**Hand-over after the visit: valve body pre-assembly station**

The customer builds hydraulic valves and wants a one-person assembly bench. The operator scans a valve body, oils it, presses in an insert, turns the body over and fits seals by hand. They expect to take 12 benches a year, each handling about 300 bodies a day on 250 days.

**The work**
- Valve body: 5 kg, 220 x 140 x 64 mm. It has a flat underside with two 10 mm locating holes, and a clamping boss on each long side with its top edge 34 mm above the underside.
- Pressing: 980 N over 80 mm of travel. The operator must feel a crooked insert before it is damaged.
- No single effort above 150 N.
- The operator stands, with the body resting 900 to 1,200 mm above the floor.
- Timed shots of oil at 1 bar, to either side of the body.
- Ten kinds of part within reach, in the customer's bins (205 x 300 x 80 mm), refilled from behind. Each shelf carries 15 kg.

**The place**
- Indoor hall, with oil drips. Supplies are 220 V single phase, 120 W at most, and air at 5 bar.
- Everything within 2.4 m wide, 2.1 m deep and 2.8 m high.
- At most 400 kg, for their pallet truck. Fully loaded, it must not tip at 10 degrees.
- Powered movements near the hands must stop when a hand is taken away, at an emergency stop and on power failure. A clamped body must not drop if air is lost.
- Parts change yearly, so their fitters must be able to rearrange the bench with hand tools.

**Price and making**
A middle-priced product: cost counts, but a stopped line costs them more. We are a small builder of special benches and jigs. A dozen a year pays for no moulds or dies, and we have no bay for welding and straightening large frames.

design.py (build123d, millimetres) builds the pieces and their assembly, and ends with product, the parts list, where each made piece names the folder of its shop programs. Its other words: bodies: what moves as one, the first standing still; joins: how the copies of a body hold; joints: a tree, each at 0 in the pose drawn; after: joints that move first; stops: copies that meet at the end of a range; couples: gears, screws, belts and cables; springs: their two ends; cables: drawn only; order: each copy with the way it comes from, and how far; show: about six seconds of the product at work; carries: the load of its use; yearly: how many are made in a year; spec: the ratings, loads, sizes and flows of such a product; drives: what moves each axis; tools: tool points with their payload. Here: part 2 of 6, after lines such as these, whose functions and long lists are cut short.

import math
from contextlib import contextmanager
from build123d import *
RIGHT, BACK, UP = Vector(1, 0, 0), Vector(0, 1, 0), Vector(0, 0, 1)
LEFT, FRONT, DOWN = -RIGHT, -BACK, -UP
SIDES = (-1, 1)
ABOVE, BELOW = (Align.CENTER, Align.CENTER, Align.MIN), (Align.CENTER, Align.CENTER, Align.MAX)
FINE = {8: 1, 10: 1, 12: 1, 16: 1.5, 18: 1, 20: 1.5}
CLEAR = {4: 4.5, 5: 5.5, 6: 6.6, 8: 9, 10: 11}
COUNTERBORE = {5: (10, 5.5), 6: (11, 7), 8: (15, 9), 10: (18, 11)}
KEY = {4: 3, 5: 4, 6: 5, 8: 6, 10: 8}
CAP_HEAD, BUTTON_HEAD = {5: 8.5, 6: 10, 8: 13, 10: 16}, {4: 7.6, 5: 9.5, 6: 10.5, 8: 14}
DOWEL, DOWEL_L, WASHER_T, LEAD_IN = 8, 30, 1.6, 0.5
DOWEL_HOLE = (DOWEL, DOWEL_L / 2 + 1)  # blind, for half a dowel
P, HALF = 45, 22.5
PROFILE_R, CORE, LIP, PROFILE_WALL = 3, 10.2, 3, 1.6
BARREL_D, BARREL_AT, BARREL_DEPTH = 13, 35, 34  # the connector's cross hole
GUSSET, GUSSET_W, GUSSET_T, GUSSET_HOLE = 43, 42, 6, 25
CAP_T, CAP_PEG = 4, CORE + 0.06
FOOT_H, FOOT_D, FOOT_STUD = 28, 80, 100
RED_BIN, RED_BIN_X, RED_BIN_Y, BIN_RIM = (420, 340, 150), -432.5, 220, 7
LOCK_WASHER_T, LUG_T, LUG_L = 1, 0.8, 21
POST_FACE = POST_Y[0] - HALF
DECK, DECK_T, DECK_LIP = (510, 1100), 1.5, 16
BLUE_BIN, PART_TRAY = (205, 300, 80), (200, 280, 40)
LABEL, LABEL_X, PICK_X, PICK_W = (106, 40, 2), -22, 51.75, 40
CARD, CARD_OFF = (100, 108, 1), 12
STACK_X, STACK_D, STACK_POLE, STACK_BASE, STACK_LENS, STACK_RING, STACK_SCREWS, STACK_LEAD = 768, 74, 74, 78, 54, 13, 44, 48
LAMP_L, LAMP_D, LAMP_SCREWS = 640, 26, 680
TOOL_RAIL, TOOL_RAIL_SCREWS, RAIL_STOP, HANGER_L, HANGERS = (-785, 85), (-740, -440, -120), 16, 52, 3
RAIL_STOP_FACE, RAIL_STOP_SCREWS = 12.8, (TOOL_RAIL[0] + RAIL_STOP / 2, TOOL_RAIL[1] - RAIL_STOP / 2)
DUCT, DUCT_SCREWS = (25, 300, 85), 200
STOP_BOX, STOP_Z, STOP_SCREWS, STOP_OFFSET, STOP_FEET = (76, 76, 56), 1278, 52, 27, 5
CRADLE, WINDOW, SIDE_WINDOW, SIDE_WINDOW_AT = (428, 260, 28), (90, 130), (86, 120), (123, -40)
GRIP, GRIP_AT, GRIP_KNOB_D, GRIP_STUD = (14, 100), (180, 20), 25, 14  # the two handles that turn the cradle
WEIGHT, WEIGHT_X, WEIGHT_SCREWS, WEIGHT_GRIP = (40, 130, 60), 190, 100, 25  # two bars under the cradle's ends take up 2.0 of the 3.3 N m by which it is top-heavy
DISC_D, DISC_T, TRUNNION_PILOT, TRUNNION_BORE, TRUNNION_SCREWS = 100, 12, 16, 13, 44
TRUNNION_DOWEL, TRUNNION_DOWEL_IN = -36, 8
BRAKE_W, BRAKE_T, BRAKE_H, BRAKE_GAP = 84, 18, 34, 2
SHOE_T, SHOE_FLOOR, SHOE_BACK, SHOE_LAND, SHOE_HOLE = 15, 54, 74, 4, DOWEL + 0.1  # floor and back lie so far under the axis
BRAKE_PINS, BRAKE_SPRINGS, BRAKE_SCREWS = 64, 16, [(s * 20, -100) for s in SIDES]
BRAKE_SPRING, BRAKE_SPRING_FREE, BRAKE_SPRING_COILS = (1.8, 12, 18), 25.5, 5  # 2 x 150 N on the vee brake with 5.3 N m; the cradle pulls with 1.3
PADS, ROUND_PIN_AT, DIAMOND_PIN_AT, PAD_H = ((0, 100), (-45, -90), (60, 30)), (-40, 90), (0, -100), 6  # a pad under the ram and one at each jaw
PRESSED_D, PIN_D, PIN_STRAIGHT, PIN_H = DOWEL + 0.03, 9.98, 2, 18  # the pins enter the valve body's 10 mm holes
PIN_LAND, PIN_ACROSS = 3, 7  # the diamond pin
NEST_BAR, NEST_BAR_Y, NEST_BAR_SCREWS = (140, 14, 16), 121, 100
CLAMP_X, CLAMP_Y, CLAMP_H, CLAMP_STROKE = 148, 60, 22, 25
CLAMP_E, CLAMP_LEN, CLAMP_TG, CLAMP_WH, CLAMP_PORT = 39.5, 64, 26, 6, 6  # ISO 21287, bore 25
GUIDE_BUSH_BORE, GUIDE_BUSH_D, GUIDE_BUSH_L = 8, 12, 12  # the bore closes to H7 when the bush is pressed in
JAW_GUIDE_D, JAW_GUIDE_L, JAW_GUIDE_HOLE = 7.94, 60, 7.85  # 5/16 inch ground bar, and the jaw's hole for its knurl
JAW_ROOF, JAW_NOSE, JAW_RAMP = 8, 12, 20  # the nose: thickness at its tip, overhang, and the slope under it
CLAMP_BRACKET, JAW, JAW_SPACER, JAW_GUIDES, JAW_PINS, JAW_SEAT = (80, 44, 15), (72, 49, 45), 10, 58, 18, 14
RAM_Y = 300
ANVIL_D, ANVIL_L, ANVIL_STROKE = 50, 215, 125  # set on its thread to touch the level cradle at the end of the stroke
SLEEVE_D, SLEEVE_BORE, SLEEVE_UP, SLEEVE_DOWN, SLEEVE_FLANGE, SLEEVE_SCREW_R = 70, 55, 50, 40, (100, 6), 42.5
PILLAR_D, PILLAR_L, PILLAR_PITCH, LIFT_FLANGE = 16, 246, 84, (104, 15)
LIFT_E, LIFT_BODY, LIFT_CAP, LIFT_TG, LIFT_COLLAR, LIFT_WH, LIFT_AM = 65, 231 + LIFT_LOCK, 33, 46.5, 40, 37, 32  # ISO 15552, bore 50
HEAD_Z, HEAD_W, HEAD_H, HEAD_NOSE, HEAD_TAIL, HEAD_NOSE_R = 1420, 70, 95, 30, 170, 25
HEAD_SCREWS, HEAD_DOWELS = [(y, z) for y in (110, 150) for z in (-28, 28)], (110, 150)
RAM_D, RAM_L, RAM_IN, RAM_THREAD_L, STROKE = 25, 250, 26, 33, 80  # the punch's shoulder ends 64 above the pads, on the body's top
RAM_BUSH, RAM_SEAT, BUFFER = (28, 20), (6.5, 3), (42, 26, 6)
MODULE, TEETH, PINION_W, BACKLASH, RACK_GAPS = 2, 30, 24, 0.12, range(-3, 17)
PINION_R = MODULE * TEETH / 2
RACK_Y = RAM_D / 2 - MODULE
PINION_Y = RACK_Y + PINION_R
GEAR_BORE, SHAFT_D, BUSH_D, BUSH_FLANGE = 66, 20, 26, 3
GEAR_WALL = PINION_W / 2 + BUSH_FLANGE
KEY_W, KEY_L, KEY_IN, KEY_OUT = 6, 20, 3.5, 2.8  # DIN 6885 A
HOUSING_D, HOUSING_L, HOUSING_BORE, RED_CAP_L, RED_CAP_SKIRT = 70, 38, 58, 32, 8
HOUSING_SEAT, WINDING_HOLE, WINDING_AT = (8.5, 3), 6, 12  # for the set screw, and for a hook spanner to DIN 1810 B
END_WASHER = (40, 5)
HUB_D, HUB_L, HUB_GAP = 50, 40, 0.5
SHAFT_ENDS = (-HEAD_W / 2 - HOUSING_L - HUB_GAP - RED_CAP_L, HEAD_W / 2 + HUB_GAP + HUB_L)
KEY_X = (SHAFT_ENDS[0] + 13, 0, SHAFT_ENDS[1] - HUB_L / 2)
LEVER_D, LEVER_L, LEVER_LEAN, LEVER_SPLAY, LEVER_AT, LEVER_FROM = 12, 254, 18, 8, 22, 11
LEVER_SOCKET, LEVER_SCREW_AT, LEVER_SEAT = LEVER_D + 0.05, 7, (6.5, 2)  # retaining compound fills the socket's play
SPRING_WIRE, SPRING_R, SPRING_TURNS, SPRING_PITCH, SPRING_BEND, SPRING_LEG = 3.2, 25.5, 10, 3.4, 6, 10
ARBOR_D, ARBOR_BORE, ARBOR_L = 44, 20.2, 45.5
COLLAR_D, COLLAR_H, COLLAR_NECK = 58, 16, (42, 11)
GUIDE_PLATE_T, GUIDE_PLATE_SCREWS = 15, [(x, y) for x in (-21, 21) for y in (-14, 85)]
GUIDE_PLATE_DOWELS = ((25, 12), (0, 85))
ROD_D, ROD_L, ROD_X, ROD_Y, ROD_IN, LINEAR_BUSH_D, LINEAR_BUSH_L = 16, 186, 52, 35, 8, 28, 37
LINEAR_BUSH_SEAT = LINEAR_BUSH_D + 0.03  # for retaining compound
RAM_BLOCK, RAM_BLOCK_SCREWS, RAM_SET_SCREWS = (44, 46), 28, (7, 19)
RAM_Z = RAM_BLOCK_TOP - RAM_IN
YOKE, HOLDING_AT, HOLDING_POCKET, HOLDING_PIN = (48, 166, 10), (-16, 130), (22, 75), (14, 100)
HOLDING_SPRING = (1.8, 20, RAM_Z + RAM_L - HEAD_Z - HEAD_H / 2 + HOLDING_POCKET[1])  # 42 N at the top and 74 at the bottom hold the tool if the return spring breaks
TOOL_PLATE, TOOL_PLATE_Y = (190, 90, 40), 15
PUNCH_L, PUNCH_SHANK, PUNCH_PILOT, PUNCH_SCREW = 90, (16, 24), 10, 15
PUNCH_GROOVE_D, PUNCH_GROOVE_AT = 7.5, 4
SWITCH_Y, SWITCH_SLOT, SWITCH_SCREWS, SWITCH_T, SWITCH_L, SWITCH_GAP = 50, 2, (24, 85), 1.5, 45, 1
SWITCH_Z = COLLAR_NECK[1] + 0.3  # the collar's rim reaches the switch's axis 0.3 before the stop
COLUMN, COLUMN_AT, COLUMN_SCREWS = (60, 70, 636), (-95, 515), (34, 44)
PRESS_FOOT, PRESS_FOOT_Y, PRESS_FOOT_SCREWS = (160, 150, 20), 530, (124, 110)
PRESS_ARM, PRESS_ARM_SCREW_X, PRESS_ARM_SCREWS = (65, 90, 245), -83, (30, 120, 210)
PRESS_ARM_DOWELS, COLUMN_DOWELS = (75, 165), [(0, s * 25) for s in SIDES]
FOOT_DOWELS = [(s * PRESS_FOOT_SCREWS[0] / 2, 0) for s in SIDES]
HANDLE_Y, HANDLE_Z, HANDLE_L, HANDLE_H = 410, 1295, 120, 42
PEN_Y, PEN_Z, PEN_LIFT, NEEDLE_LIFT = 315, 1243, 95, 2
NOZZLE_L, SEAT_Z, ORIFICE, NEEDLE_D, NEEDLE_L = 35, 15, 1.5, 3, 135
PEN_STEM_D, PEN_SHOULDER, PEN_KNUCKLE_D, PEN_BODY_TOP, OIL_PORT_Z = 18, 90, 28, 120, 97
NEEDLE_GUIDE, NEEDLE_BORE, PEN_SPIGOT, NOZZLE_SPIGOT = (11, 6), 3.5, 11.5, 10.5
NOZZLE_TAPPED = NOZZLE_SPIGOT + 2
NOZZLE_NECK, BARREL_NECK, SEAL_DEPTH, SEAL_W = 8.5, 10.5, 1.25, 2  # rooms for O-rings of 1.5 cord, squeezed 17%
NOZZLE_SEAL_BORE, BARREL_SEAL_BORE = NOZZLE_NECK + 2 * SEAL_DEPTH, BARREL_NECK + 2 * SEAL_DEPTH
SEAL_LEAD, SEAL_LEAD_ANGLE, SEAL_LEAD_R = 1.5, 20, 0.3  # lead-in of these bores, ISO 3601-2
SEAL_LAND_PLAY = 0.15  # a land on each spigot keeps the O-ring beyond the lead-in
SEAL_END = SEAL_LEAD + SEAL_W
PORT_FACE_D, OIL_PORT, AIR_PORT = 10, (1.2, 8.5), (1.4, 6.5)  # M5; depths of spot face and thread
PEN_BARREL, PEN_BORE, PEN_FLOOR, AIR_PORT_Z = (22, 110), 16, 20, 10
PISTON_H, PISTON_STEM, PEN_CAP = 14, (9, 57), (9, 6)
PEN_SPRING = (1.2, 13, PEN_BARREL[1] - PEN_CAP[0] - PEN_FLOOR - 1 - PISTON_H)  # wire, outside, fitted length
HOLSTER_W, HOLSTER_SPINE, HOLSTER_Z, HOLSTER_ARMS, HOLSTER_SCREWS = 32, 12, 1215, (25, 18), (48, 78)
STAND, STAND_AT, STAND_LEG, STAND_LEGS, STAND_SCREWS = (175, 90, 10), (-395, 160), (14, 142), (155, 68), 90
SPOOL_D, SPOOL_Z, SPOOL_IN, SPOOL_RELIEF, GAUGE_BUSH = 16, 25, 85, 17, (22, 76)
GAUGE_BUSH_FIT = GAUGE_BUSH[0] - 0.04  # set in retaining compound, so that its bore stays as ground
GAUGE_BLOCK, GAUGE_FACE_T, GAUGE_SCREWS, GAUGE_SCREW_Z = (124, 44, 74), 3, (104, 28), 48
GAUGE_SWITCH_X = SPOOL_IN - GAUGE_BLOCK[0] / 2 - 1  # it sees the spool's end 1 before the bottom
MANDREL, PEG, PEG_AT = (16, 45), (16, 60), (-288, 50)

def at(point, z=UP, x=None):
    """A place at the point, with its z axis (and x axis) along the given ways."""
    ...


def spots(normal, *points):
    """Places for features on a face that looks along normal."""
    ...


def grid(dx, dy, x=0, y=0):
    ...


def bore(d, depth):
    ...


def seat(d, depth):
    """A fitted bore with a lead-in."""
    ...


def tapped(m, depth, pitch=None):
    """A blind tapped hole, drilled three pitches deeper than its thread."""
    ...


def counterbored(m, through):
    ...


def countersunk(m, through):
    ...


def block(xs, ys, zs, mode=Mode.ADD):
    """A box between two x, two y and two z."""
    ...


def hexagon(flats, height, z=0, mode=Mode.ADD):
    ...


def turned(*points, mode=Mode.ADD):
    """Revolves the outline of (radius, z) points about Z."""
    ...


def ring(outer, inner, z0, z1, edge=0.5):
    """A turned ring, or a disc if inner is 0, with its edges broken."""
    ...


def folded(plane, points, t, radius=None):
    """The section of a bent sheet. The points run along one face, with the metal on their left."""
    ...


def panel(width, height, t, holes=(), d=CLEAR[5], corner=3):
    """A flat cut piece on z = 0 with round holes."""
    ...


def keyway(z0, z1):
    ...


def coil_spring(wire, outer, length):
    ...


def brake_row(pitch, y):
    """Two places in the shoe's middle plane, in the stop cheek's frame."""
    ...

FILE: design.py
def make_brake_shoe():
    """Its 90 degree vee drags on the rim of the stop trunnion, so that the cradle stays wherever it is let go."""
    apex, mouth = DISC_D / 2 * math.sqrt(2), BRAKE_W / 2 - SHOE_LAND
    half = [(BRAKE_W / 2, -SHOE_BACK), (BRAKE_W / 2, mouth - apex), (mouth, mouth - apex), (apex - SHOE_FLOOR, -SHOE_FLOOR)]
    with BuildPart() as shoe:
        with BuildSketch(Plane.XY.offset(-BRAKE_T)) as outline:
            Polygon(*half, *[(-x, y) for x, y in half[::-1]], align=None)
            fillet(outline.vertices().group_by(Axis.Y)[1], 10)
        extrude(amount=SHOE_T)
        with spots(FRONT, *brake_row(BRAKE_PINS, -SHOE_BACK)):
            seat(SHOE_HOLE, DOWEL_HOLE[1])
    return shoe.part


def make_brake_block():
    """It carries the shoe's two guide pins and its springs."""
    top = -SHOE_BACK - BRAKE_GAP
    with BuildPart() as holder:
        with BuildSketch():
            with Locations((0, top - BRAKE_H / 2)):
                RectangleRounded(BRAKE_W, BRAKE_H, 3)
        extrude(amount=-BRAKE_T)
        with spots(BACK, *brake_row(BRAKE_PINS, top)):
            seat(*DOWEL_HOLE)
        with spots(BACK, *brake_row(BRAKE_SPRINGS, top)):
            seat(BRAKE_SPRING[1] + 0.5, BRAKE_SPRING[2] - BRAKE_GAP)
        with spots(DOWN, *[(x, y, -BRAKE_T) for x, y in BRAKE_SCREWS]):
            counterbored(6, BRAKE_T)
    return holder.part


def make_brake_spring():
    return coil_spring(*BRAKE_SPRING)


GRIPS = [(s * GRIP_AT[0], s * GRIP_AT[1]) for s in SIDES]


def make_cradle():
    length, width, t = CRADLE
    with BuildPart() as cradle:
        with BuildSketch():
            RectangleRounded(length, width, 8)
            RectangleRounded(*WINDOW, 12, mode=Mode.SUBTRACT)
            with Locations(*[(s * SIDE_WINDOW_AT[0], s * SIDE_WINDOW_AT[1]) for s in SIDES]):
                RectangleRounded(*SIDE_WINDOW, 12, mode=Mode.SUBTRACT)
        extrude(amount=t / 2, both=True)
        with Locations(*[(x, y, t / 2) for x, y in (*PADS, ROUND_PIN_AT, DIAMOND_PIN_AT)]):
            seat(DOWEL, t)
        with spots(DOWN, *[(x, y, -t / 2) for x, y in GRIPS]):
            counterbored(8, t)
        with spots(DOWN, *[(x, y, -t / 2) for x, y in grid(2 * WEIGHT_X, WEIGHT_SCREWS)]):
            tapped(8, 18)
        with Locations((0, 0, t / 2)):
            with GridLocations(NEST_BAR_SCREWS, 2 * NEST_BAR_Y, 2, 2):
                tapped(5, 12)
        for side in SIDES:
            with spots(DOWN, *[(side * (CLAMP_X - CLAMP_BRACKET[2] / 2), side * CLAMP_Y + s * JAW_GUIDES / 2, -t / 2) for s in SIDES]):
                counterbored(6, t)
            with spots(RIGHT * side, (side * length / 2, 0, 0)):
                bore(TRUNNION_PILOT, length / 2 - SIDE_WINDOW_AT[0])
            with spots(RIGHT * side, *[(side * length / 2, s * TRUNNION_SCREWS / 2, 0) for s in SIDES]):
                tapped(6, 14)
            with spots(RIGHT * side, (side * length / 2, side * TRUNNION_DOWEL, 0)):
                bore(DOWEL, DOWEL_L - TRUNNION_DOWEL_IN + 1)
    return cradle.part


def make_cradle_weight():
    """It hangs under an end of the cradle, which it meets at z = 0."""
    height = WEIGHT[2]
    with BuildPart() as weight:
        Box(*WEIGHT, align=BELOW)
        chamfer(weight.edges().group_by(Axis.Z)[0], 2)
        with spots(DOWN, *[(0, s * WEIGHT_SCREWS / 2, -height) for s in SIDES]):
            bore(CLEAR[8], height)
            bore(COUNTERBORE[8][0], height - WEIGHT_GRIP)
    return weight.part


def make_clamp_bracket():
    """The cylinder's face is z = 0, the rod runs along z, and y is up."""
    width, height, t = CLAMP_BRACKET
    with BuildPart() as bracket:
        with BuildSketch() as outline:
            with Locations((0, height / 2 - CLAMP_H)):
                Rectangle(width, height)
            chamfer(outline.vertices().group_by(Axis.Y)[-1], 8)
        extrude(amount=t)
        with Locations((0, 0, t)):
            bore(14, t)
            with GridLocations(CLAMP_TG, CLAMP_TG, 2, 2):
                counterbored(5, t)
            with GridLocations(JAW_GUIDES, 0, 2, 1):
                seat(GUIDE_BUSH_D, GUIDE_BUSH_L)
                bore(GUIDE_BUSH_BORE + 1, t)
        with spots(FRONT, *[(s * JAW_GUIDES / 2, -CLAMP_H, t / 2) for s in SIDES]):
            tapped(6, 10.5)
    return bracket.part


JAW_TIP = JAW[1] - CLAMP_H + 0.5 - JAW_ROOF
JAW_ROOT = (JAW_TIP - JAW_NOSE * math.tan(math.radians(JAW_RAMP)), JAW[2] - JAW_NOSE)


def make_jaw():
    """The ramp under its nose rides onto a boss of the valve body and wedges it down on the pads with about 170 N. Its back is z = 0 and y is up."""
    width, height, length = JAW
    underside = Plane.XZ.offset(CLAMP_H - 0.5)
    with BuildPart() as jaw:
        with BuildSketch(underside) as outline:
            Rectangle(width, length, align=(Align.CENTER, Align.MIN))
            chamfer(outline.vertices().group_by(Axis.Y)[-1], 6)
        extrude(amount=-height)
        with BuildSketch(Plane.YZ):
            Polygon((-CLAMP_H, length), (-CLAMP_H, JAW_ROOT[1]), JAW_ROOT, (JAW_TIP, length), align=None)
        extrude(amount=width / 2, both=True, mode=Mode.SUBTRACT)
        with Locations((0, 0, length)):
            bore(13, length - JAW_SEAT)  # takes a washer
            bore(CLEAR[6], length)
        with spots(DOWN, *[(s * JAW_GUIDES / 2, 0, 0) for s in SIDES]):
            bore(JAW_GUIDE_HOLE, JAW_PINS + 1)
    return jaw.part


def make_jaw_guide():
    with BuildPart() as pin:
        ring(JAW_GUIDE_D, 0, 0, JAW_GUIDE_L, edge=0.8)  # knurled at z = 0, where it is pressed into the jaw
    return pin.part


def make_nest_bar():
    length, width, height = NEST_BAR
    with BuildPart() as bar:
        with BuildSketch():
            RectangleRounded(length, width, 3)
        extrude(amount=height)
        with Locations(*[(s * NEST_BAR_SCREWS / 2, 0, height) for s in SIDES]):
            counterbored(5, height)
    return bar.part


def pressed_shank():
    """The outline of the shank that pads and pins share, pressed into a reamed hole."""
    r = PRESSED_D / 2
    return [(0, -14), (r - 0.5, -14), (r, -12.5), (r, 0)]


def make_rest_pad():
    with BuildPart() as pad:
        turned(*pressed_shank(), (8, 0), (8, PAD_H - 0.5), (7.5, PAD_H), (0, PAD_H))
    return pad.part


def locating_pin():
    turned(*pressed_shank(), (7, 0), (7, PAD_H - 1), (PIN_D / 2, PAD_H - 1), (PIN_D / 2, PAD_H + PIN_STRAIGHT), (3, PIN_H), (0, PIN_H))


def make_round_pin():
    with BuildPart() as pin:
        locating_pin()
    return pin.part


def pin_diamond():
    """The four flats, which run from the y axis through the edges of the lands."""
    tip = math.sqrt(PIN_D ** 2 - PIN_LAND ** 2) / 2 * PIN_ACROSS / (PIN_ACROSS - PIN_LAND)
    return [(tip, 0), (0, PIN_ACROSS / 2), (-tip, 0), (0, -PIN_ACROSS / 2)]


def make_relieved_pin():
    """A diamond pin: it is held by its flats and pressed in with its two lands across the line to the round pin."""
    with BuildPart() as pin:
        locating_pin()
        with BuildSketch(Plane.XY.offset(PAD_H - 1)):
            Circle(PIN_D)
            Polygon(*pin_diamond(), align=None, mode=Mode.SUBTRACT)
        extrude(amount=PIN_H, mode=Mode.SUBTRACT)
    return pin.part


def make_anvil():
    r = ANVIL_D / 2 - 0.025
    with BuildPart() as anvil:
        turned((0, 0), (r - 1, 0), (r, 1), (r, ANVIL_L - 2), (r - 2, ANVIL_L), (0, ANVIL_L))
        with spots(DOWN, (0, 0, 0)):
            tapped(16, 30, FINE[16])
    return anvil.part


def make_anvil_sleeve():
    r, hole, (flange, t) = SLEEVE_D / 2, SLEEVE_BORE / 2, SLEEVE_FLANGE
    with BuildPart() as sleeve:
        turned((hole, 0.5 - SLEEVE_DOWN), (hole + 0.5, -SLEEVE_DOWN), (r - 1, -SLEEVE_DOWN), (r - 0.02, 1 - SLEEVE_DOWN), (r - 0.02, 0), (flange / 2, 0), (flange / 2, t - 0.5), (flange / 2 - 0.5, t),
               (r, t), (r, SLEEVE_UP - 4), (r - 4, SLEEVE_UP), (hole + 0.5, SLEEVE_UP), (hole, SLEEVE_UP - 0.5))
        with Locations((0, 0, t)):
            with PolarLocations(SLEEVE_SCREW_R, 4):
                bore(CLEAR[5], t)
    return sleeve.part


def pillar(d, length, m, depth):
    with BuildPart() as bar:
        ring(d, 0, 0, length)
        with Locations(at((0, 0, length)), at((0, 0, 0), DOWN)):
            tapped(m, depth)
    return bar.part


def make_cradle_handle():
    return pillar(*GRIP, 8, 18)


def make_lift_pillar():
    return pillar(PILLAR_D, PILLAR_L, 8, 18)


def make_lift_flange():
    size, t = LIFT_FLANGE
    with BuildPart() as flange:
        panel(size, size, t, grid(PILLAR_PITCH, PILLAR_PITCH), CLEAR[8], corner=10)
        with Locations((0, 0, t)):
            seat(LIFT_COLLAR, t)
            with GridLocations(LIFT_TG, LIFT_TG, 2, 2):
                counterbored(8, t)
    return flange.part


# ---------------------------------------------------------------- rack press

def make_press_foot():
    t = PRESS_FOOT[2]
    with BuildPart() as foot:
        panel(*PRESS_FOOT, grid(*PRESS_FOOT_SCREWS), CLEAR[10], corner=8)
        with spots(DOWN, *[(x, y, 0) for x, y in grid(*COLUMN_SCREWS, 0, COLUMN_AT[1] - PRESS_FOOT_Y)]):
            counterbored(10, t)
        with spots(DOWN, *FOOT_DOWELS, *[(x, y + COLUMN_AT[1] - PRESS_FOOT_Y) for x, y in COLUMN_DOWELS]):
            bore(DOWEL, t)
    return foot.part


def make_column():
    width, depth, height = COLUMN
    with BuildPart() as column:
        panel(*COLUMN)
        with spots(DOWN, *[(x, y, 0) for x, y in grid(*COLUMN_SCREWS)]):
            tapped(10, 30)
        with spots(BACK, *[(PRESS_ARM_SCREW_X - COLUMN_AT[0], depth / 2, height - z) for z in PRESS_ARM_SCREWS]):
            counterbored(10, depth)
        with spots(DOWN, *COLUMN_DOWELS):
            seat(*DOWEL_HOLE)
        with spots(FRONT, *[(PRESS_ARM_SCREW_X - COLUMN_AT[0], -depth / 2, height - z) for z in PRESS_ARM_DOWELS]):
            seat(*DOWEL_HOLE)
    return column.part


def make_press_arm():
    """Joins head and column. Its origin is the head's, and its right face carries the head."""
    width, depth, height = PRESS_ARM
    right, rear, top = -HEAD_W / 2, COLUMN_AT[1] - COLUMN[1] / 2 - RAM_Y, HEAD_H / 2
    with BuildPart() as arm:
        with BuildSketch(Plane.YZ.offset(right)) as outline:
            with Locations((rear - depth / 2, top - height / 2)):
                Rectangle(depth, height)
            fillet(outline.vertices().group_by(Axis.X)[0], 8)
        extrude(amount=-width)
        with spots(RIGHT, *[(right, y, z) for y, z in HEAD_SCREWS]):
            tapped(10, 25)
        with spots(RIGHT, *[(right, y, 0) for y in HEAD_DOWELS]):
            seat(*DOWEL_HOLE)
        with spots(BACK, *[(PRESS_ARM_SCREW_X, rear, top - z) for z in PRESS_ARM_SCREWS]):
            tapped(10, 25)
        with spots(BACK, *[(PRESS_ARM_SCREW_X, rear, top - z) for z in PRESS_ARM_DOWELS]):
            seat(*DOWEL_HOLE)
        with spots(LEFT, *[(right - width, HANDLE_Y - RAM_Y, HANDLE_Z - HEAD_Z + s * HANDLE_L / 2) for s in SIDES]):
            tapped(6, 14)
    return arm.part


HOUSING_SCREW_X = -(HEAD_W / 2 + GEAR_WALL) / 2


def make_press_head():
    """Its origin lies on the ram's axis, level with the pinion."""
    side, top = HEAD_W / 2, HEAD_H / 2
    with BuildPart() as head:
        with BuildSketch() as outline:
            with Locations((0, (HEAD_TAIL - HEAD_NOSE) / 2)):
                Rectangle(HEAD_W, HEAD_TAIL + HEAD_NOSE)
            fillet(outline.vertices().group_by(Axis.Y)[0], HEAD_NOSE_R)
        extrude(amount=top, both=True)
        with Locations(at((0, 0, top)), at((0, 0, -top), DOWN)):
            seat(RAM_BUSH[0], HEAD_H)  # bored through in one pass; a bush is pressed flush into each end
        with Locations((*HOLDING_AT, top)):
            bore(*HOLDING_POCKET)
        with spots(LEFT, (-side, PINION_Y, 0)):
            seat(GEAR_BORE, side + GEAR_WALL)
            bore(BUSH_D, HEAD_W)
        with Locations((HOUSING_SCREW_X, PINION_Y, top)):
            bore(8, top)  # tapped M8
        with Locations(*[(s * SWITCH_SCREWS[0] / 2, SWITCH_SCREWS[1], top) for s in SIDES]):
            tapped(5, 12)
        with spots(DOWN, *[(x, y, -top) for x, y in GUIDE_PLATE_SCREWS]):
            tapped(6, 14)
        with spots(DOWN, *[(x, y, -top) for x, y in GUIDE_PLATE_DOWELS]):
            seat(*DOWEL_HOLE)
        with spots(RIGHT, *[(side, y, z) for y, z in HEAD_SCREWS]):
            counterbored(10, HEAD_W)
        with spots(LEFT, *[(-side, y, 0) for y in HEAD_DOWELS]):
            seat(*DOWEL_HOLE)
    return head.part


def make_ram():
    r, neck, tangent = RAM_D / 2 - 0.02, RAM_L - RAM_THREAD_L, math.tan(math.radians(20))
    root, tip = RACK_Y - 1.25 * MODULE, RAM_D / 2 + 1
    half = [math.pi * MODULE / 4 + (y - RACK_Y) * tangent for y in (root, tip)]
    with BuildPart() as ram:
        turned((0, 0), (r - 1, 0), (r, 1), (r, neck - 0.5), (r - 0.5, neck), (8.8, neck), (8.8, neck + 3), (10, neck + 3), (10, RAM_L - 1.2), (8.8, RAM_L), (0, RAM_L))
        with BuildSketch(Plane.YZ):
            with Locations(*[(0, HEAD_Z - RAM_Z + k * math.pi * MODULE) for k in RACK_GAPS]):
                Polygon((root, -half[0]), (tip, -half[1]), (tip, half[1]), (root, half[0]), align=None)
        extrude(amount=RAM_D, both=True, mode=Mode.SUBTRACT)
        with spots(FRONT, *[(0, -r, RAM_IN - z) for z in RAM_SET_SCREWS]):
            bore(*RAM_SEAT)  # the ram block's set screws reach into these
        with Locations((0, 0, RAM_L)):
            tapped(8, 16)
    return ram.part


def involute_gap():
    """One tooth gap of the pinion, centred on +x."""
    pressure = math.radians(20)
    base, root, tip = PINION_R * math.cos(pressure), PINION_R - 1.25 * MODULE, PINION_R + MODULE + 0.2
    at_base = (math.pi * MODULE / 2 + BACKLASH) / (2 * PINION_R) - math.tan(pressure) + pressure
    flank = []
    for k in range(6):
        r = base + (tip - base) * k / 5
        roll = math.acos(min(base / r, 1))
        flank.append(Vector(r, 0).rotate(Axis.Z, math.degrees(at_base + math.tan(roll) - roll)))
    foot = Vector(root, 0).rotate(Axis.Z, math.degrees(at_base))
    with BuildSketch() as gap:
        with BuildLine():
            Polyline((root, 0), foot, flank[0])
            Spline(*flank)
            Line(flank[-1], (tip, 0))
            mirror(about=Plane.XZ)
        make_face()
    return gap.sketch


def make_pinion():
    half = PINION_W / 2 - 0.1
    with BuildPart() as pinion:
        ring(2 * (PINION_R + MODULE), SHAFT_D, -half, half)
        with BuildSketch():
            with PolarLocations(0, TEETH, 180 / TEETH):
                add(involute_gap())
        extrude(amount=half, both=True, mode=Mode.SUBTRACT)
        keyway(-half, half)
    return pinion.part


def make_pinion_shaft():
    with BuildPart() as shaft:
        ring(SHAFT_D - 0.03, 0, *SHAFT_ENDS, edge=1)
        with BuildSketch(Plane.YZ.offset(SHAFT_D / 2 - KEY_IN)):
            with Locations(*[(0, x) for x in KEY_X]):
                SlotOverall(KEY_L, KEY_W, rotation=90)
        extrude(amount=KEY_IN, mode=Mode.SUBTRACT)
        with spots(DOWN, (0, 0, SHAFT_ENDS[0])):
            tapped(6, 17)
    return shaft.part


LEVER_IN_HUB = Pos(0, 0, LEVER_AT) * Rot(0, LEVER_SPLAY - 90, 0) * Pos(0, 0, LEVER_FROM)


def make_lever_hub():
    with BuildPart() as hub:
        r, hole = HUB_D / 2, SHAFT_D / 2
        turned((hole, 0.5), (hole + 0.5, 0), (r - 0.5, 0), (r, 0.5), (r, HUB_L - 4), (r - 4, HUB_L), (hole + 0.5, HUB_L), (hole, HUB_L - 0.5))
        keyway(0, HUB_L)
        with spots(RIGHT, (r, 0, HUB_L / 2)):
            bore(6, r)  # tapped M6
        with Locations(LEVER_IN_HUB * Pos(0, 0, r - LEVER_FROM + 2)):
            bore(LEVER_SOCKET, r + 2)
        with Locations(LEVER_IN_HUB * at((HUB_L - LEVER_AT, 0, LEVER_SCREW_AT), RIGHT)):
            bore(6, HUB_L - LEVER_AT)  # tapped M6, square to the lever
    return hub.part


def make_lever():
    r = LEVER_D / 2
    with BuildPart() as lever:
        turned((0, 0), (r - 1.2, 0), (r, 1.2), (r, LEVER_L - 1.2), (r - 1.2, LEVER_L), (0, LEVER_L))  # plain in the hub, M12 for the knob
        with spots(RIGHT, (r, 0, LEVER_SCREW_AT)):
            bore(*LEVER_SEAT)  # the hub's set screw reaches into this
    return lever.part


SPRING_L = SPRING_TURNS * SPRING_PITCH + 2 * SPRING_BEND
SPRING_HOLE = SPRING_WIRE + 0.1


def make_spring_housing():
    """Its spigot closes the head's gear bore and carries the left bush; z = 0 bears on the head, and x is up.
    Spring and cap go on slack. A hook spanner then turns the housing by the preload, until the set screw enters its seat."""
    r, spigot, room, bush = HOUSING_D / 2, GEAR_BORE / 2 - 0.02, HOUSING_BORE / 2, BUSH_D / 2
    deep = GEAR_WALL - HEAD_W / 2
    with BuildPart() as housing:
        turned((bush, deep + 0.5), (bush + 0.5, deep), (spigot - 1, deep), (spigot, deep + 1), (spigot, 0), (r, 0), (r, HOUSING_L - 1), (r - 1, HOUSING_L),
               (room, HOUSING_L), (room, 0), (bush, 0))
        with Locations(Vector(SPRING_R, SPRING_BEND).rotate(Axis.Z, LEVER_LEAN)):
            bore(SPRING_HOLE, SPRING_LEG + 2)
        with spots(RIGHT, (spigot, 0, deep / 2)):
            bore(*HOUSING_SEAT)
        with Locations(*[at(way * r + UP * WINDING_AT, way) for way in (BACK, LEFT)]):
            bore(WINDING_HOLE, r)
    return housing.part


def make_spring_cap():
    """Keyed to the shaft, it winds the return spring; z = 0 is its rim."""
    r, room, hole = HOUSING_D / 2, HOUSING_BORE / 2, SHAFT_D / 2
    with BuildPart() as cap:
        with BuildSketch(Plane.XZ) as section:
            Polygon((hole, RED_CAP_SKIRT), (room, RED_CAP_SKIRT), (room, 0), (r, 0), (r, RED_CAP_L), (hole, RED_CAP_L), align=None)
            fillet(section.vertices().sort_by_distance((r, RED_CAP_L))[0], 14)
        revolve(axis=Axis.Z)
        keyway(RED_CAP_SKIRT, RED_CAP_L)
        with spots(RIGHT, (r, 0, RED_CAP_SKIRT + 7)):
            bore(6, r)  # tapped M6
        with spots(DOWN, (-SPRING_R, SPRING_BEND, RED_CAP_SKIRT)):
            bore(SPRING_HOLE, SPRING_LEG + 2)
    return cap.part


def make_spring_arbor():
    """It turns freely on the shaft, between the floors of housing and cap, and keeps the return spring's coils centred."""
    with BuildPart() as arbor:
        ring(ARBOR_D, ARBOR_BORE, 0, ARBOR_L, edge=1)
    return arbor.part


def make_return_spring():
    """A torsion spring with axial legs; its coils are drawn as a ring."""
    wire = SPRING_WIRE / 2
    with BuildPart() as spring:
        with BuildSketch(Plane.XZ):
            with Locations((SPRING_R, SPRING_L / 2)):
                RectangleRounded(SPRING_WIRE + 0.1, SPRING_L - 2 * SPRING_BEND + SPRING_WIRE + 0.1, wire / 2)
        revolve(axis=Axis.Z)
        for side, z in ((-1, 0), (1, SPRING_L)):
            with BuildLine() as leg:
                FilletPolyline((SPRING_R, -side * SPRING_BEND, z + side * SPRING_LEG), (SPRING_R, -side * SPRING_BEND, z - side * SPRING_BEND), (SPRING_R, side * 0.5, z - side * SPRING_BEND), radius=SPRING_BEND)
            with BuildSketch(Plane(leg.line @ 0, z_dir=leg.line % 0)):
                Circle(wire)
            sweep(path=leg.line)
    return spring.part


def make_stop_collar():
    """Its neck passes clear of the switch, which sees only the rim."""
    r, neck, step = COLLAR_D / 2, COLLAR_NECK[0] / 2, COLLAR_NECK[1]
    with BuildPart() as collar:
        ring(2 * neck, 20, 0, COLLAR_H, edge=1)  # tapped M20 x 1.5
        turned((neck - 2, step), (r, step), (r, COLLAR_H - 1), (r - 1, COLLAR_H), (neck - 2, COLLAR_H))
    return collar.part


def make_holding_spring():
    return coil_spring(*HOLDING_SPRING)


def make_spring_yoke():
    """Screwed on the ram's top end, where the holding spring pushes it up."""
    with BuildPart() as yoke:
        panel(*YOKE, [(s * HOLDING_AT[0] / 2, s * HOLDING_AT[1] / 2) for s in SIDES], CLEAR[8], corner=8)
    return yoke.part


def make_spring_guide():
    """It hangs from the yoke and keeps the holding spring straight."""
    d, length = HOLDING_PIN
    with BuildPart() as pin:
        ring(d, 0, 0, length, edge=1)
        with Locations((0, 0, length)):
            tapped(8, 18)
    return pin.part


def make_guide_plate():
    """Screwed under the head: it holds the guide rods, and the ram's buffer stops against it. Its top is z = 0."""
    t, rear = GUIDE_PLATE_T, GUIDE_PLATE_SCREWS[1][1] + 12
    with BuildPart() as plate:
        with BuildSketch() as outline:
            with Locations((0, (rear - HEAD_NOSE) / 2)):
                Rectangle(HEAD_W, rear + HEAD_NOSE)
            with Locations((0, ROD_Y)):
                Rectangle(2 * ROD_X + 32, 32)
            fillet(outline.vertices().group_by(Axis.Y)[0], 18)
            fillet(outline.vertices().filter_by(lambda v: v.Y > 0), 8)
        extrude(amount=-t)
        bore(RAM_D + 2, t)
        with Locations(*GUIDE_PLATE_DOWELS):
            bore(DOWEL, t)
        with Locations(*[(s * ROD_X, ROD_Y) for s in SIDES]):
            countersunk(8, t)
        with spots(DOWN, *[(s * ROD_X, ROD_Y, -t) for s in SIDES]):
            seat(ROD_D, ROD_IN)
        with spots(DOWN, *[(x, y, -t) for x, y in GUIDE_PLATE_SCREWS]):
            counterbored(6, t)
    return plate.part


def make_guide_rod():
    with BuildPart() as rod:
        ring(ROD_D, 0, -ROD_L, 0, edge=1)
        tapped(8, 16)
    return rod.part


def make_ram_block():
    size, height = RAM_BLOCK
    with BuildPart() as holder:
        panel(size, size, height, corner=4)
        with Locations((0, 0, height)):
            seat(RAM_D, RAM_IN)
            bore(DOWEL, height)  # a dowel centres the tool plate
        with spots(FRONT, *[(0, -size / 2, height - z) for z in RAM_SET_SCREWS]):
            bore(6, size / 2)  # tapped M6
        with spots(DOWN, *[(x, y, 0) for x, y in grid(RAM_BLOCK_SCREWS, RAM_BLOCK_SCREWS)]):
            tapped(6, 14)
    return holder.part

def make_tool_plate():
    width, depth, t = TOOL_PLATE
    with BuildPart() as plate:
        with BuildSketch() as outline:
            with Locations((0, TOOL_PLATE_Y)):
                Rectangle(width, depth)
            chamfer(outline.vertices(), 8)
        extrude(amount=t)
        with spots(DOWN, *[(s * ROD_X, ROD_Y, 0) for s in SIDES]):
            seat(LINEAR_BUSH_SEAT, LINEAR_BUSH_L)
            bore(ROD_D + 2, t)
        with spots(DOWN, (0, 0, 0)):
            seat(PUNCH_SHANK[0], PUNCH_SHANK[1] + 2)
            bore(DOWEL, t)
        with spots(DOWN, *[(x, y, 0) for x, y in grid(RAM_BLOCK_SCREWS, RAM_BLOCK_SCREWS)]):
            counterbored(6, t)
        with spots(FRONT, (0, TOOL_PLATE_Y - depth / 2, PUNCH_SCREW)):
            bore(6, depth / 2 - TOOL_PLATE_Y)  # tapped M6
    return plate.part


def make_punch():
    """An O-ring holds the insert on its pilot, and its shoulder seats it; z = 0 bears on the tool plate."""
    r, length = PUNCH_SHANK[0] / 2 - 0.01, PUNCH_SHANK[1]
    with BuildPart() as punch:
        turned((0, -PUNCH_L), (4, -PUNCH_L), (PUNCH_PILOT / 2, 2 - PUNCH_L), (PUNCH_PILOT / 2, 10 - PUNCH_L), (9, 10 - PUNCH_L), (9, -20), (12.5, -12), (12.5, 0), (r, 0), (r, length - 1), (r - 1, length), (0, length))
        with BuildSketch(Plane.XY.offset(PUNCH_GROOVE_AT - PUNCH_L)):
            Circle(PUNCH_PILOT)
            Circle(PUNCH_GROOVE_D / 2, mode=Mode.SUBTRACT)
        extrude(amount=SEAL_W, mode=Mode.SUBTRACT)
    return punch.part


def make_switch_bracket():
    with BuildPart() as bracket:
        extrude(folded(Plane.YZ, [(SWITCH_Y, SWITCH_Z + 12), (SWITCH_Y, 0), (SWITCH_SCREWS[1] + 10, 0)], SWITCH_T), 20, both=True)
        with BuildSketch(Plane.XZ.offset(-SWITCH_Y)):
            with Locations((0, SWITCH_Z)):
                SlotCenterToCenter(SWITCH_SLOT, 8.5, rotation=90)  # the switch is set with a feeler under the collar
        extrude(amount=-SWITCH_T, mode=Mode.SUBTRACT)
        with spots(DOWN, *[(s * SWITCH_SCREWS[0] / 2, SWITCH_SCREWS[1], 0) for s in SIDES]):
            bore(CLEAR[5], SWITCH_T)
    return bracket.part


# ---------------------------------------------------------------- dosing pen

def make_holster():
    """The pen hangs in its upper arm, over a drip well in the lower one. The post's face is y = 0."""
    reach, height = PEN_Y - POST_FACE, PEN_Z + PEN_SHOULDER - HOLSTER_Z
    tip, low, high = reach - HOLSTER_W / 2, HOLSTER_ARMS[0], height - HOLSTER_ARMS[1]
    with BuildPart() as holster:
        with BuildSketch(Plane.YZ) as outline:
            Polygon((0, 0), (0, height), (tip, height), (tip, high), (-HOLSTER_SPINE, high), (-HOLSTER_SPINE, low), (tip, low), (tip, 0), align=None)
            fillet(outline.vertices().group_by(Axis.X)[1], 12)
            fillet(outline.vertices().group_by(Axis.X)[0], 3)
        extrude(amount=HOLSTER_W / 2, both=True)
        with Locations((0, reach, height)):
            bore(PEN_STEM_D + 0.5, height - low + 12)
        with spots(BACK, *[(0, 0, z) for z in HOLSTER_SCREWS]):
            bore(CLEAR[5], HOLSTER_SPINE)
    return holster.part


def make_nozzle():
    hole, top, neck, land = ORIFICE / 2, NOZZLE_L + NOZZLE_SPIGOT, NOZZLE_NECK / 2, (NOZZLE_SEAL_BORE - SEAL_LAND_PLAY) / 2
    with BuildPart() as nozzle:
        turned((hole, 0), (1.6, 0), (2, 10), (PEN_STEM_D / 2 - 1, NOZZLE_L - 8), (PEN_STEM_D / 2 - 1, NOZZLE_L),
               (land, NOZZLE_L), (land, NOZZLE_L + SEAL_LEAD), (neck, NOZZLE_L + SEAL_LEAD), (neck, NOZZLE_L + SEAL_END), (5, NOZZLE_L + SEAL_END), (5, top - 0.7), (4.3, top),
               (2.25, top), (2.25, SEAT_Z), (hole, SEAT_Z))
    return nozzle.part


def port(way, r, z, face, depth):
    """An M5 port on a spot face, drilled through to the bore."""
    with spots(way, way * r + UP * z):
        bore(PORT_FACE_D, face)
        tapped(5, face + depth)


def seal_bore(d, z, inward):
    """The bore round an O-ring, from its mouth at z: a lead-in with both edges rounded, then the sealing face."""
    r, flare = d / 2, SEAL_LEAD * math.tan(math.radians(SEAL_LEAD_ANGLE))
    with BuildSketch(Plane((0, 0, z), x_dir=RIGHT, z_dir=RIGHT.cross(inward))) as section:
        Polygon((0, -1), (d, -1), (d, 0), (r + flare, 0), (r, SEAL_LEAD), (r, SEAL_END), (0, SEAL_END), align=None)
        fillet([v for v in section.vertices() if 0 < v.X < d and v.Y < SEAL_END], SEAL_LEAD_R)
    revolve(section.sketch, Axis.Z, mode=Mode.SUBTRACT)


def make_fluid_body():
    stem, knuckle = PEN_STEM_D / 2, PEN_KNUCKLE_D / 2
    with BuildPart() as body:
        turned((3, NOZZLE_L), (stem - 1, NOZZLE_L), (stem, NOZZLE_L + 2), (stem, PEN_SHOULDER), (knuckle, PEN_SHOULDER), (knuckle, PEN_BODY_TOP - 3), (knuckle - 3, PEN_BODY_TOP), (3, PEN_BODY_TOP))
        with spots(DOWN, (0, 0, NOZZLE_L)):
            tapped(10, NOZZLE_TAPPED, FINE[10])
        seal_bore(NOZZLE_SEAL_BORE, NOZZLE_L, UP)
        with Locations((0, 0, PEN_BODY_TOP)):
            bore(12, PEN_SPIGOT + 1.5)  # tapped M12 x 1
            bore(NEEDLE_GUIDE[0], PEN_SPIGOT + NEEDLE_GUIDE[1])
        seal_bore(BARREL_SEAL_BORE, PEN_BODY_TOP, DOWN)
        port(RIGHT, knuckle, OIL_PORT_Z, *OIL_PORT)
    return body.part


def make_needle_guide():
    """It steadies the needle, and shuts the room of the O-ring that parts oil from air."""
    with BuildPart() as guide:
        ring(NEEDLE_GUIDE[0] - 0.1, NEEDLE_D + 0.1, 0, NEEDLE_GUIDE[1] - 0.1, edge=0.3)
    return guide.part


def make_pen_barrel():
    r, length, hole, neck, land = PEN_BARREL[0] / 2, PEN_BARREL[1], NEEDLE_BORE / 2, BARREL_NECK / 2, (BARREL_SEAL_BORE - SEAL_LAND_PLAY) / 2
    with BuildPart() as barrel:
        turned((hole, -PEN_SPIGOT), (5.3, -PEN_SPIGOT), (6, 0.7 - PEN_SPIGOT), (6, -SEAL_END), (neck, -SEAL_END), (neck, -SEAL_LEAD), (land, -SEAL_LEAD), (land, 0),
               (r, 0), (r, length - 0.5), (r - 0.5, length), (hole, length))
        with spots(DOWN, (0, 0, -PEN_SPIGOT)):
            bore(NEEDLE_D + 2 * SEAL_DEPTH, SEAL_W)
        with Locations((0, 0, length)):
            bore(PEN_BORE, length - PEN_FLOOR)
            tapped(18, PEN_CAP[0] + 2, FINE[18])
        with Locations((0, 0, length - PEN_CAP[0] - 2 - 3 * FINE[18])):
            Cone(PEN_BORE / 2, (18 - FINE[18]) / 2, 2, align=BELOW, mode=Mode.SUBTRACT)  # leads the piston's O-ring in
        port(LEFT, r, AIR_PORT_Z, *AIR_PORT)
    return barrel.part


def make_pen_piston():
    r, groove, stem, top = PEN_BORE / 2 - 0.04, 6.3, PISTON_STEM[0] / 2, PISTON_H + PISTON_STEM[1]
    with BuildPart() as piston:
        turned((0, 0), (r - 0.5, 0), (r, 0.5), (r, 5.6), (groove, 5.6), (groove, 8.4), (r, 8.4), (r, PISTON_H), (stem, PISTON_H), (stem, top - 1), (stem - 1, top), (0, top))
        with spots(DOWN, (0, 0, 0)):
            bore(NEEDLE_D, 11)
    return piston.part


def make_needle():
    """z = 0 is the line where its 60 degree point meets the seat."""
    r, slope = NEEDLE_D / 2 + 0.01, math.tan(math.radians(60))
    tip = (0.4 - ORIFICE / 2) * slope
    with BuildPart() as needle:
        turned((0, tip), (0.4, tip), (r, (r - ORIFICE / 2) * slope), (r, NEEDLE_L - 0.3), (r - 0.3, NEEDLE_L), (0, NEEDLE_L))
    return needle.part


def make_pen_spring():
    return coil_spring(*PEN_SPRING)


def make_pen_cap():
    r, (thread, head) = PEN_BARREL[0] / 2, PEN_CAP
    with BuildPart() as cap:
        turned((3, -thread), (8.3, -thread), (9, 0.7 - thread), (9, -2), (8.25, -2), (8.25, 0), (r, 0), (r, head - 1), (r - 1, head), (3, head))  # M18 x 1, tapped M6
        with Locations((0, 6.5, head)):
            bore(1.5, thread + head)  # vents the spring room
    return cap.part


# ---------------------------------------------------------------- gauge stand

def make_stand_base():
    t = STAND[2]
    with BuildPart() as plate:
        panel(*STAND, [(s * STAND_SCREWS / 2, 0) for s in SIDES], CLEAR[6])
        with spots(DOWN, *[(x, y, 0) for x, y in grid(*STAND_LEGS)]):
            countersunk(6, t)
    return plate.part


def make_stand_top():
    t = STAND[2]
    with BuildPart() as plate:
        panel(*STAND, [(s * STAND_SCREWS / 2, 0) for s in SIDES], CLEAR[6])
        with Locations((GAUGE_SWITCH_X, 0, t)):
            bore(8, t)  # tapped M8 x 1 for the proximity switch
        with Locations((0, 0, t)):
            with GridLocations(*STAND_LEGS, 2, 2):
                countersunk(6, t)
    return plate.part


def make_stand_leg():
    return pillar(*STAND_LEG, 6, 14)


def make_gauge_block():
    """A spool is tried in its bush, and the switch below senses it at the bottom; seals are fitted on the mandrel above."""
    width, depth, height = GAUGE_BLOCK
    with BuildPart() as gauge:
        Box(*GAUGE_BLOCK, align=ABOVE)
        with spots(LEFT, (-width / 2, 0, SPOOL_Z)):
            seat(*GAUGE_BUSH)
            bore(SPOOL_RELIEF, SPOOL_IN)
        with spots(DOWN, (GAUGE_SWITCH_X, 0, 0)):
            bore(10, SPOOL_Z + GAUGE_BUSH[0] / 2)
        with spots(DOWN, *[(s * STAND_SCREWS / 2, 0, 0) for s in SIDES]):
            tapped(6, 8)
        with Locations((0, 0, height)):
            tapped(8, 16)
        with spots(FRONT, *[(x, -depth / 2, z) for x, z in grid(*GAUGE_SCREWS, 0, GAUGE_SCREW_Z)]):
            tapped(5, 8.5)
    return gauge.part


def make_gauge_bush():
    """Hardened, and ground inside to the largest spool that may pass."""
    with BuildPart() as bush:
        ring(GAUGE_BUSH_FIT, SPOOL_D, 0, GAUGE_BUSH[1], edge=1)
    return bush.part


def make_gauge_face():
    width, _, height = GAUGE_BLOCK
    with BuildPart() as face:
        panel(width, height, GAUGE_FACE_T, grid(*GAUGE_SCREWS, 0, GAUGE_SCREW_Z - height / 2), corner=2)
    return face.part


def stud_peg(d, height):
    """A pin with a lead-in on top, on an M8 stud."""
    with BuildPart() as peg:
        turned((0, -13), (3.1, -13), (4, -12.1), (4, -2.5), (3.1, -2.5), (3.1, 0), (d / 2, 0), (d / 2, height - 5), (d / 2 - 2, height), (0, height))
    return peg.part


def make_seal_mandrel():
    return stud_peg(*MANDREL)


def make_parking_peg():
    return stud_peg(*PEG)


# ---------------------------------------------------------------- bought: fasteners

def shank(m, length, top=0):
    turned((0, -length), (0.4 * m, -length), (m / 2, 0.1 * m - length), (m / 2, top), (0, top))


def make_cap_screw(m, length):
    with BuildPart() as screw:
        shank(m, length)
        ring(CAP_HEAD[m], 0, 0, m, edge=0.06 * m)
        hexagon(KEY[m], -0.55 * m, m, Mode.SUBTRACT)
    return screw.part


def make_button_screw(m, length):
    r, height = BUTTON_HEAD[m] / 2, 0.55 * m
    with BuildPart() as screw:
        shank(m, length)
        with BuildSketch(Plane.XZ):
            with BuildLine():
                Polyline((0.45 * m, height), (0, height), (0, 0), (r, 0), (r, 0.08 * m))
                RadiusArc((0.45 * m, height), (r, 0.08 * m), r)
            make_face()
        revolve(axis=Axis.Z)
        hexagon(KEY[m] - 1, -0.35 * m, height, Mode.SUBTRACT)
    return screw.part


def make_countersunk_screw(m, length):
    with BuildPart() as screw:
        shank(m, length)
        turned((0, -0.62 * m), (m / 2, -0.62 * m), (1.12 * m, 0), (0, 0))
        hexagon(KEY[m] - 1, -0.4 * m, 0, Mode.SUBTRACT)
    return screw.part


def make_set_screw(m, length):
    with BuildPart() as screw:
        shank(m, length)
        hexagon(m / 2, -m / 2, 0, Mode.SUBTRACT)
    return screw.part


def make_nut(m, flats, height):
    with BuildPart() as nut:
        hexagon(flats, height)
        turned((m / 2, 0), (flats / 2, 0), (0.6 * flats, 0.06 * flats), (0.6 * flats, height - 0.06 * flats), (flats / 2, height), (m / 2, height), mode=Mode.INTERSECT)
    return nut.part


def make_lock_nut():
    """M5, with a nylon insert."""
    with BuildPart() as nut:
        add(make_nut(5, 8, 4.7))
        turned((2.5, 4.7), (3.75, 4.7), (3.2, 6.2), (2.5, 6.2))
    return nut.part


def make_sleeve(outer, inner, length, edge=0.3):
    """A washer, spacer, standoff, plain bush or bearing ring; a dowel if inner is 0."""
    with BuildPart() as sleeve:
        ring(outer, inner, 0, length, edge)
    return sleeve.part


def make_flanged_sleeve(outer, inner, depth, flange, t):
    """A clinch nut, flanged bush or desk grommet; its flange seats on z = 0."""
    with BuildPart() as sleeve:
        turned((inner / 2, -depth), (outer / 2 - 0.2, -depth), (outer / 2, 0.4 - depth), (outer / 2, 0), (flange / 2, 0), (flange / 2, t - 0.3), (flange / 2 - 0.3, t), (inner / 2, t))
    return sleeve.part


def make_end_washer():
    with BuildPart() as washer:
        ring(END_WASHER[0], 0, 0, END_WASHER[1], edge=1)
        with Locations((0, 0, END_WASHER[1])):
            countersunk(6, END_WASHER[1])
    return washer.part


def make_lock_washer():
    """Its teeth bite through paint and anodising. It is drawn flat"""
    with BuildPart() as washer:
        ring(16, 5.1, 0, LOCK_WASHER_T, 0.1)
        with PolarLocations(8, 12):
            Box(2.4, 0.5, 3, mode=Mode.SUBTRACT)
    return washer.part


def make_earth_lug():
    """Its barrel lies along +x."""
    with BuildPart() as lug:
        Cylinder(5, LUG_T, align=ABOVE)
        block((0, LUG_L), (-2, 2), (0, LUG_T))
        with spots(LEFT, (LUG_L, 0, 2.5)):
            Cylinder(2.4, 10, align=ABOVE)
        Hole(2.65)
    return lug.part


def make_key():
    with BuildPart() as key:
        with BuildSketch():
            SlotOverall(KEY_L, KEY_W)
        extrude(amount=KEY_W)
    return key.part


def make_o_ring(inner, cord):
    with BuildPart() as seal:
        Torus((inner + cord) / 2, cord / 2)
    return seal.part


# ---------------------------------------------------------------- bought: profile fittings

def make_hammer_nut(m):
    """It drops in along the slot and locks by a quarter turn; z = 0 bears under the lips."""
    with BuildPart() as nut:
        for width, height in ((19.5, -6), (9.8, 2.5)):
            with BuildSketch() as plan:
                Rectangle(9.8, width)
                fillet(plan.vertices().filter_by(lambda v: v.X * v.Y > 0), 4.4)
            extrude(amount=height)
        Hole(m / 2)
    return nut.part


def make_anchor_bolt():
    """Its head lies in the mating slot; z = 0 is the end of the profile whose core it runs in."""
    with BuildPart() as bolt:
        turned((0, -LIP - 5), (9, -LIP - 5), (9, -LIP), (5, -LIP), (5, 20), (4, 21), (4, BARREL_AT + 9), (0, BARREL_AT + 9))
        hexagon(5, 4, -LIP - 5, Mode.SUBTRACT)
    return bolt.part


def make_barrel_nut():
    with BuildPart() as barrel:
        with spots(FRONT, (0, BARREL_DEPTH - HALF, BARREL_AT)):
            Cylinder(BARREL_D / 2 - 0.05, BARREL_DEPTH - 6, align=ABOVE)
        with Locations((0, 0, BARREL_AT + BARREL_D)):
            bore(8, 2 * BARREL_D)
    return barrel.part


def make_gusset():
    """A die-cast angle with two ribs; it bears on z = 0 and on x = 0."""
    with BuildPart() as gusset:
        with BuildSketch(Plane.XZ):
            Polygon((0, 0), (GUSSET, 0), (GUSSET, GUSSET_T), (GUSSET_T, GUSSET), (0, GUSSET), align=None)
        extrude(amount=GUSSET_W / 2, both=True)
        block((GUSSET_T, GUSSET), (4 - GUSSET_W / 2, GUSSET_W / 2 - 4), (GUSSET_T, GUSSET), Mode.SUBTRACT)
        with Locations(at((GUSSET_HOLE, 0, GUSSET_T)), at((GUSSET_T, 0, GUSSET_HOLE), RIGHT)):
            bore(CLEAR[8], GUSSET_T)
    return gusset.part


def make_end_cap(double=False):
    cores = (-HALF, HALF) if double else (0,)
    with BuildPart() as cap:
        panel(P * len(cores), P, CAP_T, corner=PROFILE_R)
        chamfer(cap.edges().group_by(Axis.Z)[-1], 1)
        with Locations(*[(x, 0) for x in cores]):
            Cylinder(CAP_PEG / 2, 10, align=BELOW)
    return cap.part


def slot_clip(length, start=0):
    """Two barbed legs that snap under a slot's lips. The profile's face is y = 0, and the slot runs along z."""
    half = [(5.1, 0), (5.1, LIP), (5.5, LIP), (4.3, LIP + 2), (4.1, LIP + 2), (4.1, 1)]
    with BuildSketch(Plane.XY.offset(start)) as section:
        Polygon(*half, *[(-x, y) for x, y in half[::-1]], align=None)
    extrude(section.sketch, length)


def make_slot_cover(length):
    with BuildPart() as strip:
        slot_clip(length)
    return strip.part


def make_foot_stud():
    with BuildPart() as stud:
        turned((0, -7), (6, -7), (6, FOOT_STUD - 1), (5, FOOT_STUD), (0, FOOT_STUD))
        hexagon(17, -7)
        Cylinder(4.6, FOOT_H - 11, align=BELOW)
        with Locations((0, 0, 11 - FOOT_H)):
            Sphere(8)
    return stud.part


def make_foot_pad():
    with BuildPart() as pad:
        with BuildSketch(Plane.XZ.shift_origin((0, 0, -FOOT_H))) as section:
            Polygon((0, 0), (FOOT_D / 2, 0), (FOOT_D / 2, 10), (14, 18), (0, 18), align=None)
            fillet(section.vertices().sort_by_distance((FOOT_D / 2, 10))[0], 6)
        revolve(axis=Axis.Z)
        with Locations((0, 0, 11 - FOOT_H)):
            Sphere(8.05, mode=Mode.SUBTRACT)
        bore(10, FOOT_H - 11)
    return pad.part


# ---------------------------------------------------------------- bought: bins and rack fittings

def stacking_bin(size, rim, wall, ribs):
    """A box under a rim that stands out all round, with upright ribs at the given x and y."""
    width, length, height = size
    with BuildPart() as box:
        panel(width - 2 * rim, length - 2 * rim, height, corner=6)
        chamfer(box.edges().group_by(Axis.Z)[0], 1.5)
        with BuildSketch(Plane.XY.offset(height)):
            RectangleRounded(width, length, 8)
        extrude(amount=-2 * rim)
        with BuildSketch(Plane.XY.offset(DECK_LIP + 2)):
            with Locations(*[(x, 0) for x in ribs[0]]):
                Rectangle(3, length - 2)
            with Locations(*[(0, y) for y in ribs[1]]):
                Rectangle(width - 2, 3)
        extrude(amount=height - DECK_LIP - 2)
        with BuildSketch(Plane.XY.offset(wall)):
            RectangleRounded(width - 2 * (rim + wall), length - 2 * (rim + wall), 4)
        extrude(amount=height, mode=Mode.SUBTRACT)
    return box.part


def make_reject_bin():
    return stacking_bin(RED_BIN, BIN_RIM, 2.5, ((-185, -85, 85, 185), (-145, -55, 55, 145)))


def make_parts_bin():
    return stacking_bin(BLUE_BIN, BIN_RIM, 2, (range(-80, 81, 40), range(-125, 126, 50)))


def make_parts_tray():
    width, length, height = PART_TRAY
    with BuildPart() as tray:
        panel(*PART_TRAY, corner=6)
        chamfer(tray.edges().group_by(Axis.Z)[0], 1.5)
        with BuildSketch(Plane.XY.offset(1)):
            with GridLocations((width - 2) / 4, (length - 2) / 3, 4, 3):
                Rectangle((width - 2) / 4 - 2, (length - 2) / 3 - 2)
        extrude(amount=height, mode=Mode.SUBTRACT)
    return tray.part


def make_label_holder():
    with BuildPart() as holder:
        panel(*LABEL, corner=2)
    return holder.part


def make_pick_sensor():
    with BuildPart() as sensor:
        block((-18, 18), (-12, 0), (-PICK_W / 2, PICK_W / 2))
        chamfer(sensor.edges().group_by(Axis.Y)[0], 2)
        with spots(FRONT, (0, -12, 0)):
            bore(18, 1)  # the lamp and the eye
        slot_clip(PICK_W, -PICK_W / 2)
    return sensor.part


def make_card_clip():
    with BuildPart() as clip:
        block((-9, 9), (-10, 12), (0, CARD_OFF + CARD[2] + 2))
        block((-9, 9), (-10, 0), (CARD_OFF, CARD_OFF + CARD[2]), Mode.SUBTRACT)
    return clip.part


def make_tool_rail():
    """A C-rail; its back is y = 0 and its opening lies at z = 0."""
    with BuildPart() as rail:
        block(TOOL_RAIL, (-16, 0), (-36, 16))
        chamfer(rail.edges().filter_by(Axis.X).group_by(Axis.Y)[0], 2)
        for ys, zs in (((-13, -3), (-13, 13)), ((-16, -13), (-5, 5)), ((-14, -2), (-34, -15))):
            block(TOOL_RAIL, ys, zs, Mode.SUBTRACT)
        with spots(BACK, *[(x, 0, 0) for x in TOOL_RAIL_SCREWS + RAIL_STOP_SCREWS]):
            bore(CLEAR[5], 3)
    return rail.part


def make_rail_stop():
    """It lies in the tool rail's end, which is z = 0; a screw goes through both into the canopy."""
    with BuildPart() as plug:
        block((-RAIL_STOP_FACE, -3), (-12.8, 12.8), (-RAIL_STOP, 0))
        block((-16, 0), (-16, 16), (0, 2))
        with spots(RIGHT, (0, 0, -RAIL_STOP / 2)):
            Hole(CLEAR[5] / 2)
    return plug.part


def make_hanger():
    """A slider in the tool rail, with an eye that hangs in front of it."""
    with BuildPart() as hanger:
        block((0, HANGER_L), (-12.8, -6.2), (-12.9, 12.8))
        for zs in ((-12.9, -6), (6, 12.8)):
            block((0, HANGER_L), (-6.2, -3.2), zs)
        block((6, HANGER_L - 6), (-17, -12.8), (-4.8, 4.8))
        with BuildSketch(Plane.XZ.offset(17)):
            with Locations((HANGER_L / 2, -16)):
                RectangleRounded(HANGER_L - 12, 44, 5)
            with Locations((HANGER_L / 2, -46)):
                Circle(15)
                Circle(9, mode=Mode.SUBTRACT)
        extrude(amount=5)
    return hanger.part


def make_wiring_duct():
    """Its back is z = 0; the lid is drawn shut, and the walls are slotted."""
    depth, length, height = DUCT
    with BuildPart() as duct:
        for y0, y1 in ((-height / 2, 1.5 - height / 2), (height / 2 - 1.5, height / 2)):
            block((-length / 2, length / 2), (y0, y1), (0, depth))
        for z in (0, depth - 1.5):
            block((-length / 2, length / 2), (-height / 2, height / 2), (z, z + 1.5))
        with Locations((0, 0, depth / 2)):
            with GridLocations(20, 0, length // 20 - 1, 1):
                Box(6, height, depth - 8, mode=Mode.SUBTRACT)
        with Locations(*[(s * DUCT_SCREWS / 2, 0, depth) for s in SIDES]):
            bore(CLEAR[5], depth)
            bore(11, 2)
    return duct.part


# ---------------------------------------------------------------- bought: lamps and controls

STACK_LENSES = [STACK_POLE + STACK_BASE + k * (STACK_LENS + STACK_RING) for k in range(3)]


def make_stack_light():
    r, top = STACK_D / 2, STACK_LENSES[-1] + STACK_LENS
    waists = [p for z in STACK_LENSES for p in ((r, z), (r - 6, z), (r - 6, z + STACK_LENS), (r, z + STACK_LENS))]
    with BuildPart() as light:
        turned((6, 0), (30, 0), (30, 5), (15, 5), (12.5, 22), (12.5, STACK_POLE), (r - 6, STACK_POLE), (r, STACK_POLE + 8), *waists, (r, top + 18), (r - 4, top + 24), (0, top + 24), (0, top), (6, top))
        with Locations(*[(s * STACK_SCREWS / 2, 0, 5) for s in SIDES]):
            bore(CLEAR[5], 5)
    return light.part


def make_stack_lens():
    return make_sleeve(STACK_D, STACK_D - 12, STACK_LENS, 1)


def make_task_lamp():
    """A tube along x on two feet, which stand on z = 0."""
    with BuildPart() as lamp:
        with Locations(at((0, 0, LAMP_D / 2 + 3), RIGHT)):
            Cylinder(LAMP_D / 2, LAMP_L)
        for side in SIDES:
            block((side * (LAMP_L / 2 - 16), side * (LAMP_L / 2 + 4)), (-16, 16), (0, LAMP_D + 6))
            block((side * LAMP_L / 2, side * (LAMP_SCREWS / 2 + 10)), (-16, 16), (0, 3))
        with Locations(*[(s * LAMP_SCREWS / 2, 0, 3) for s in SIDES]):
            bore(CLEAR[5], 3)
    return lamp.part


def moulded_box(size, corner, z=0):
    """The outside of a plastic case on z, with its top edges rounded."""
    with BuildPart() as case:
        with BuildSketch(Plane.XY.offset(z)):
            RectangleRounded(*size[:2], corner)
        extrude(amount=size[2])
        fillet(case.edges().group_by(Axis.Z)[-1], corner / 2)
    return case.part


def make_stop_box():
    with BuildPart() as box:
        add(moulded_box(STOP_BOX, 6, STOP_FEET))
        with Locations(*[(STOP_OFFSET, s * STOP_SCREWS / 2) for s in SIDES]):
            Cylinder(9, STOP_FEET, align=ABOVE)
        with Locations(*[(STOP_OFFSET, s * STOP_SCREWS / 2, STOP_FEET + STOP_BOX[2]) for s in SIDES]):
            bore(CLEAR[5], STOP_FEET + STOP_BOX[2])
            bore(10.5, STOP_BOX[2] - 3)
    return box.part
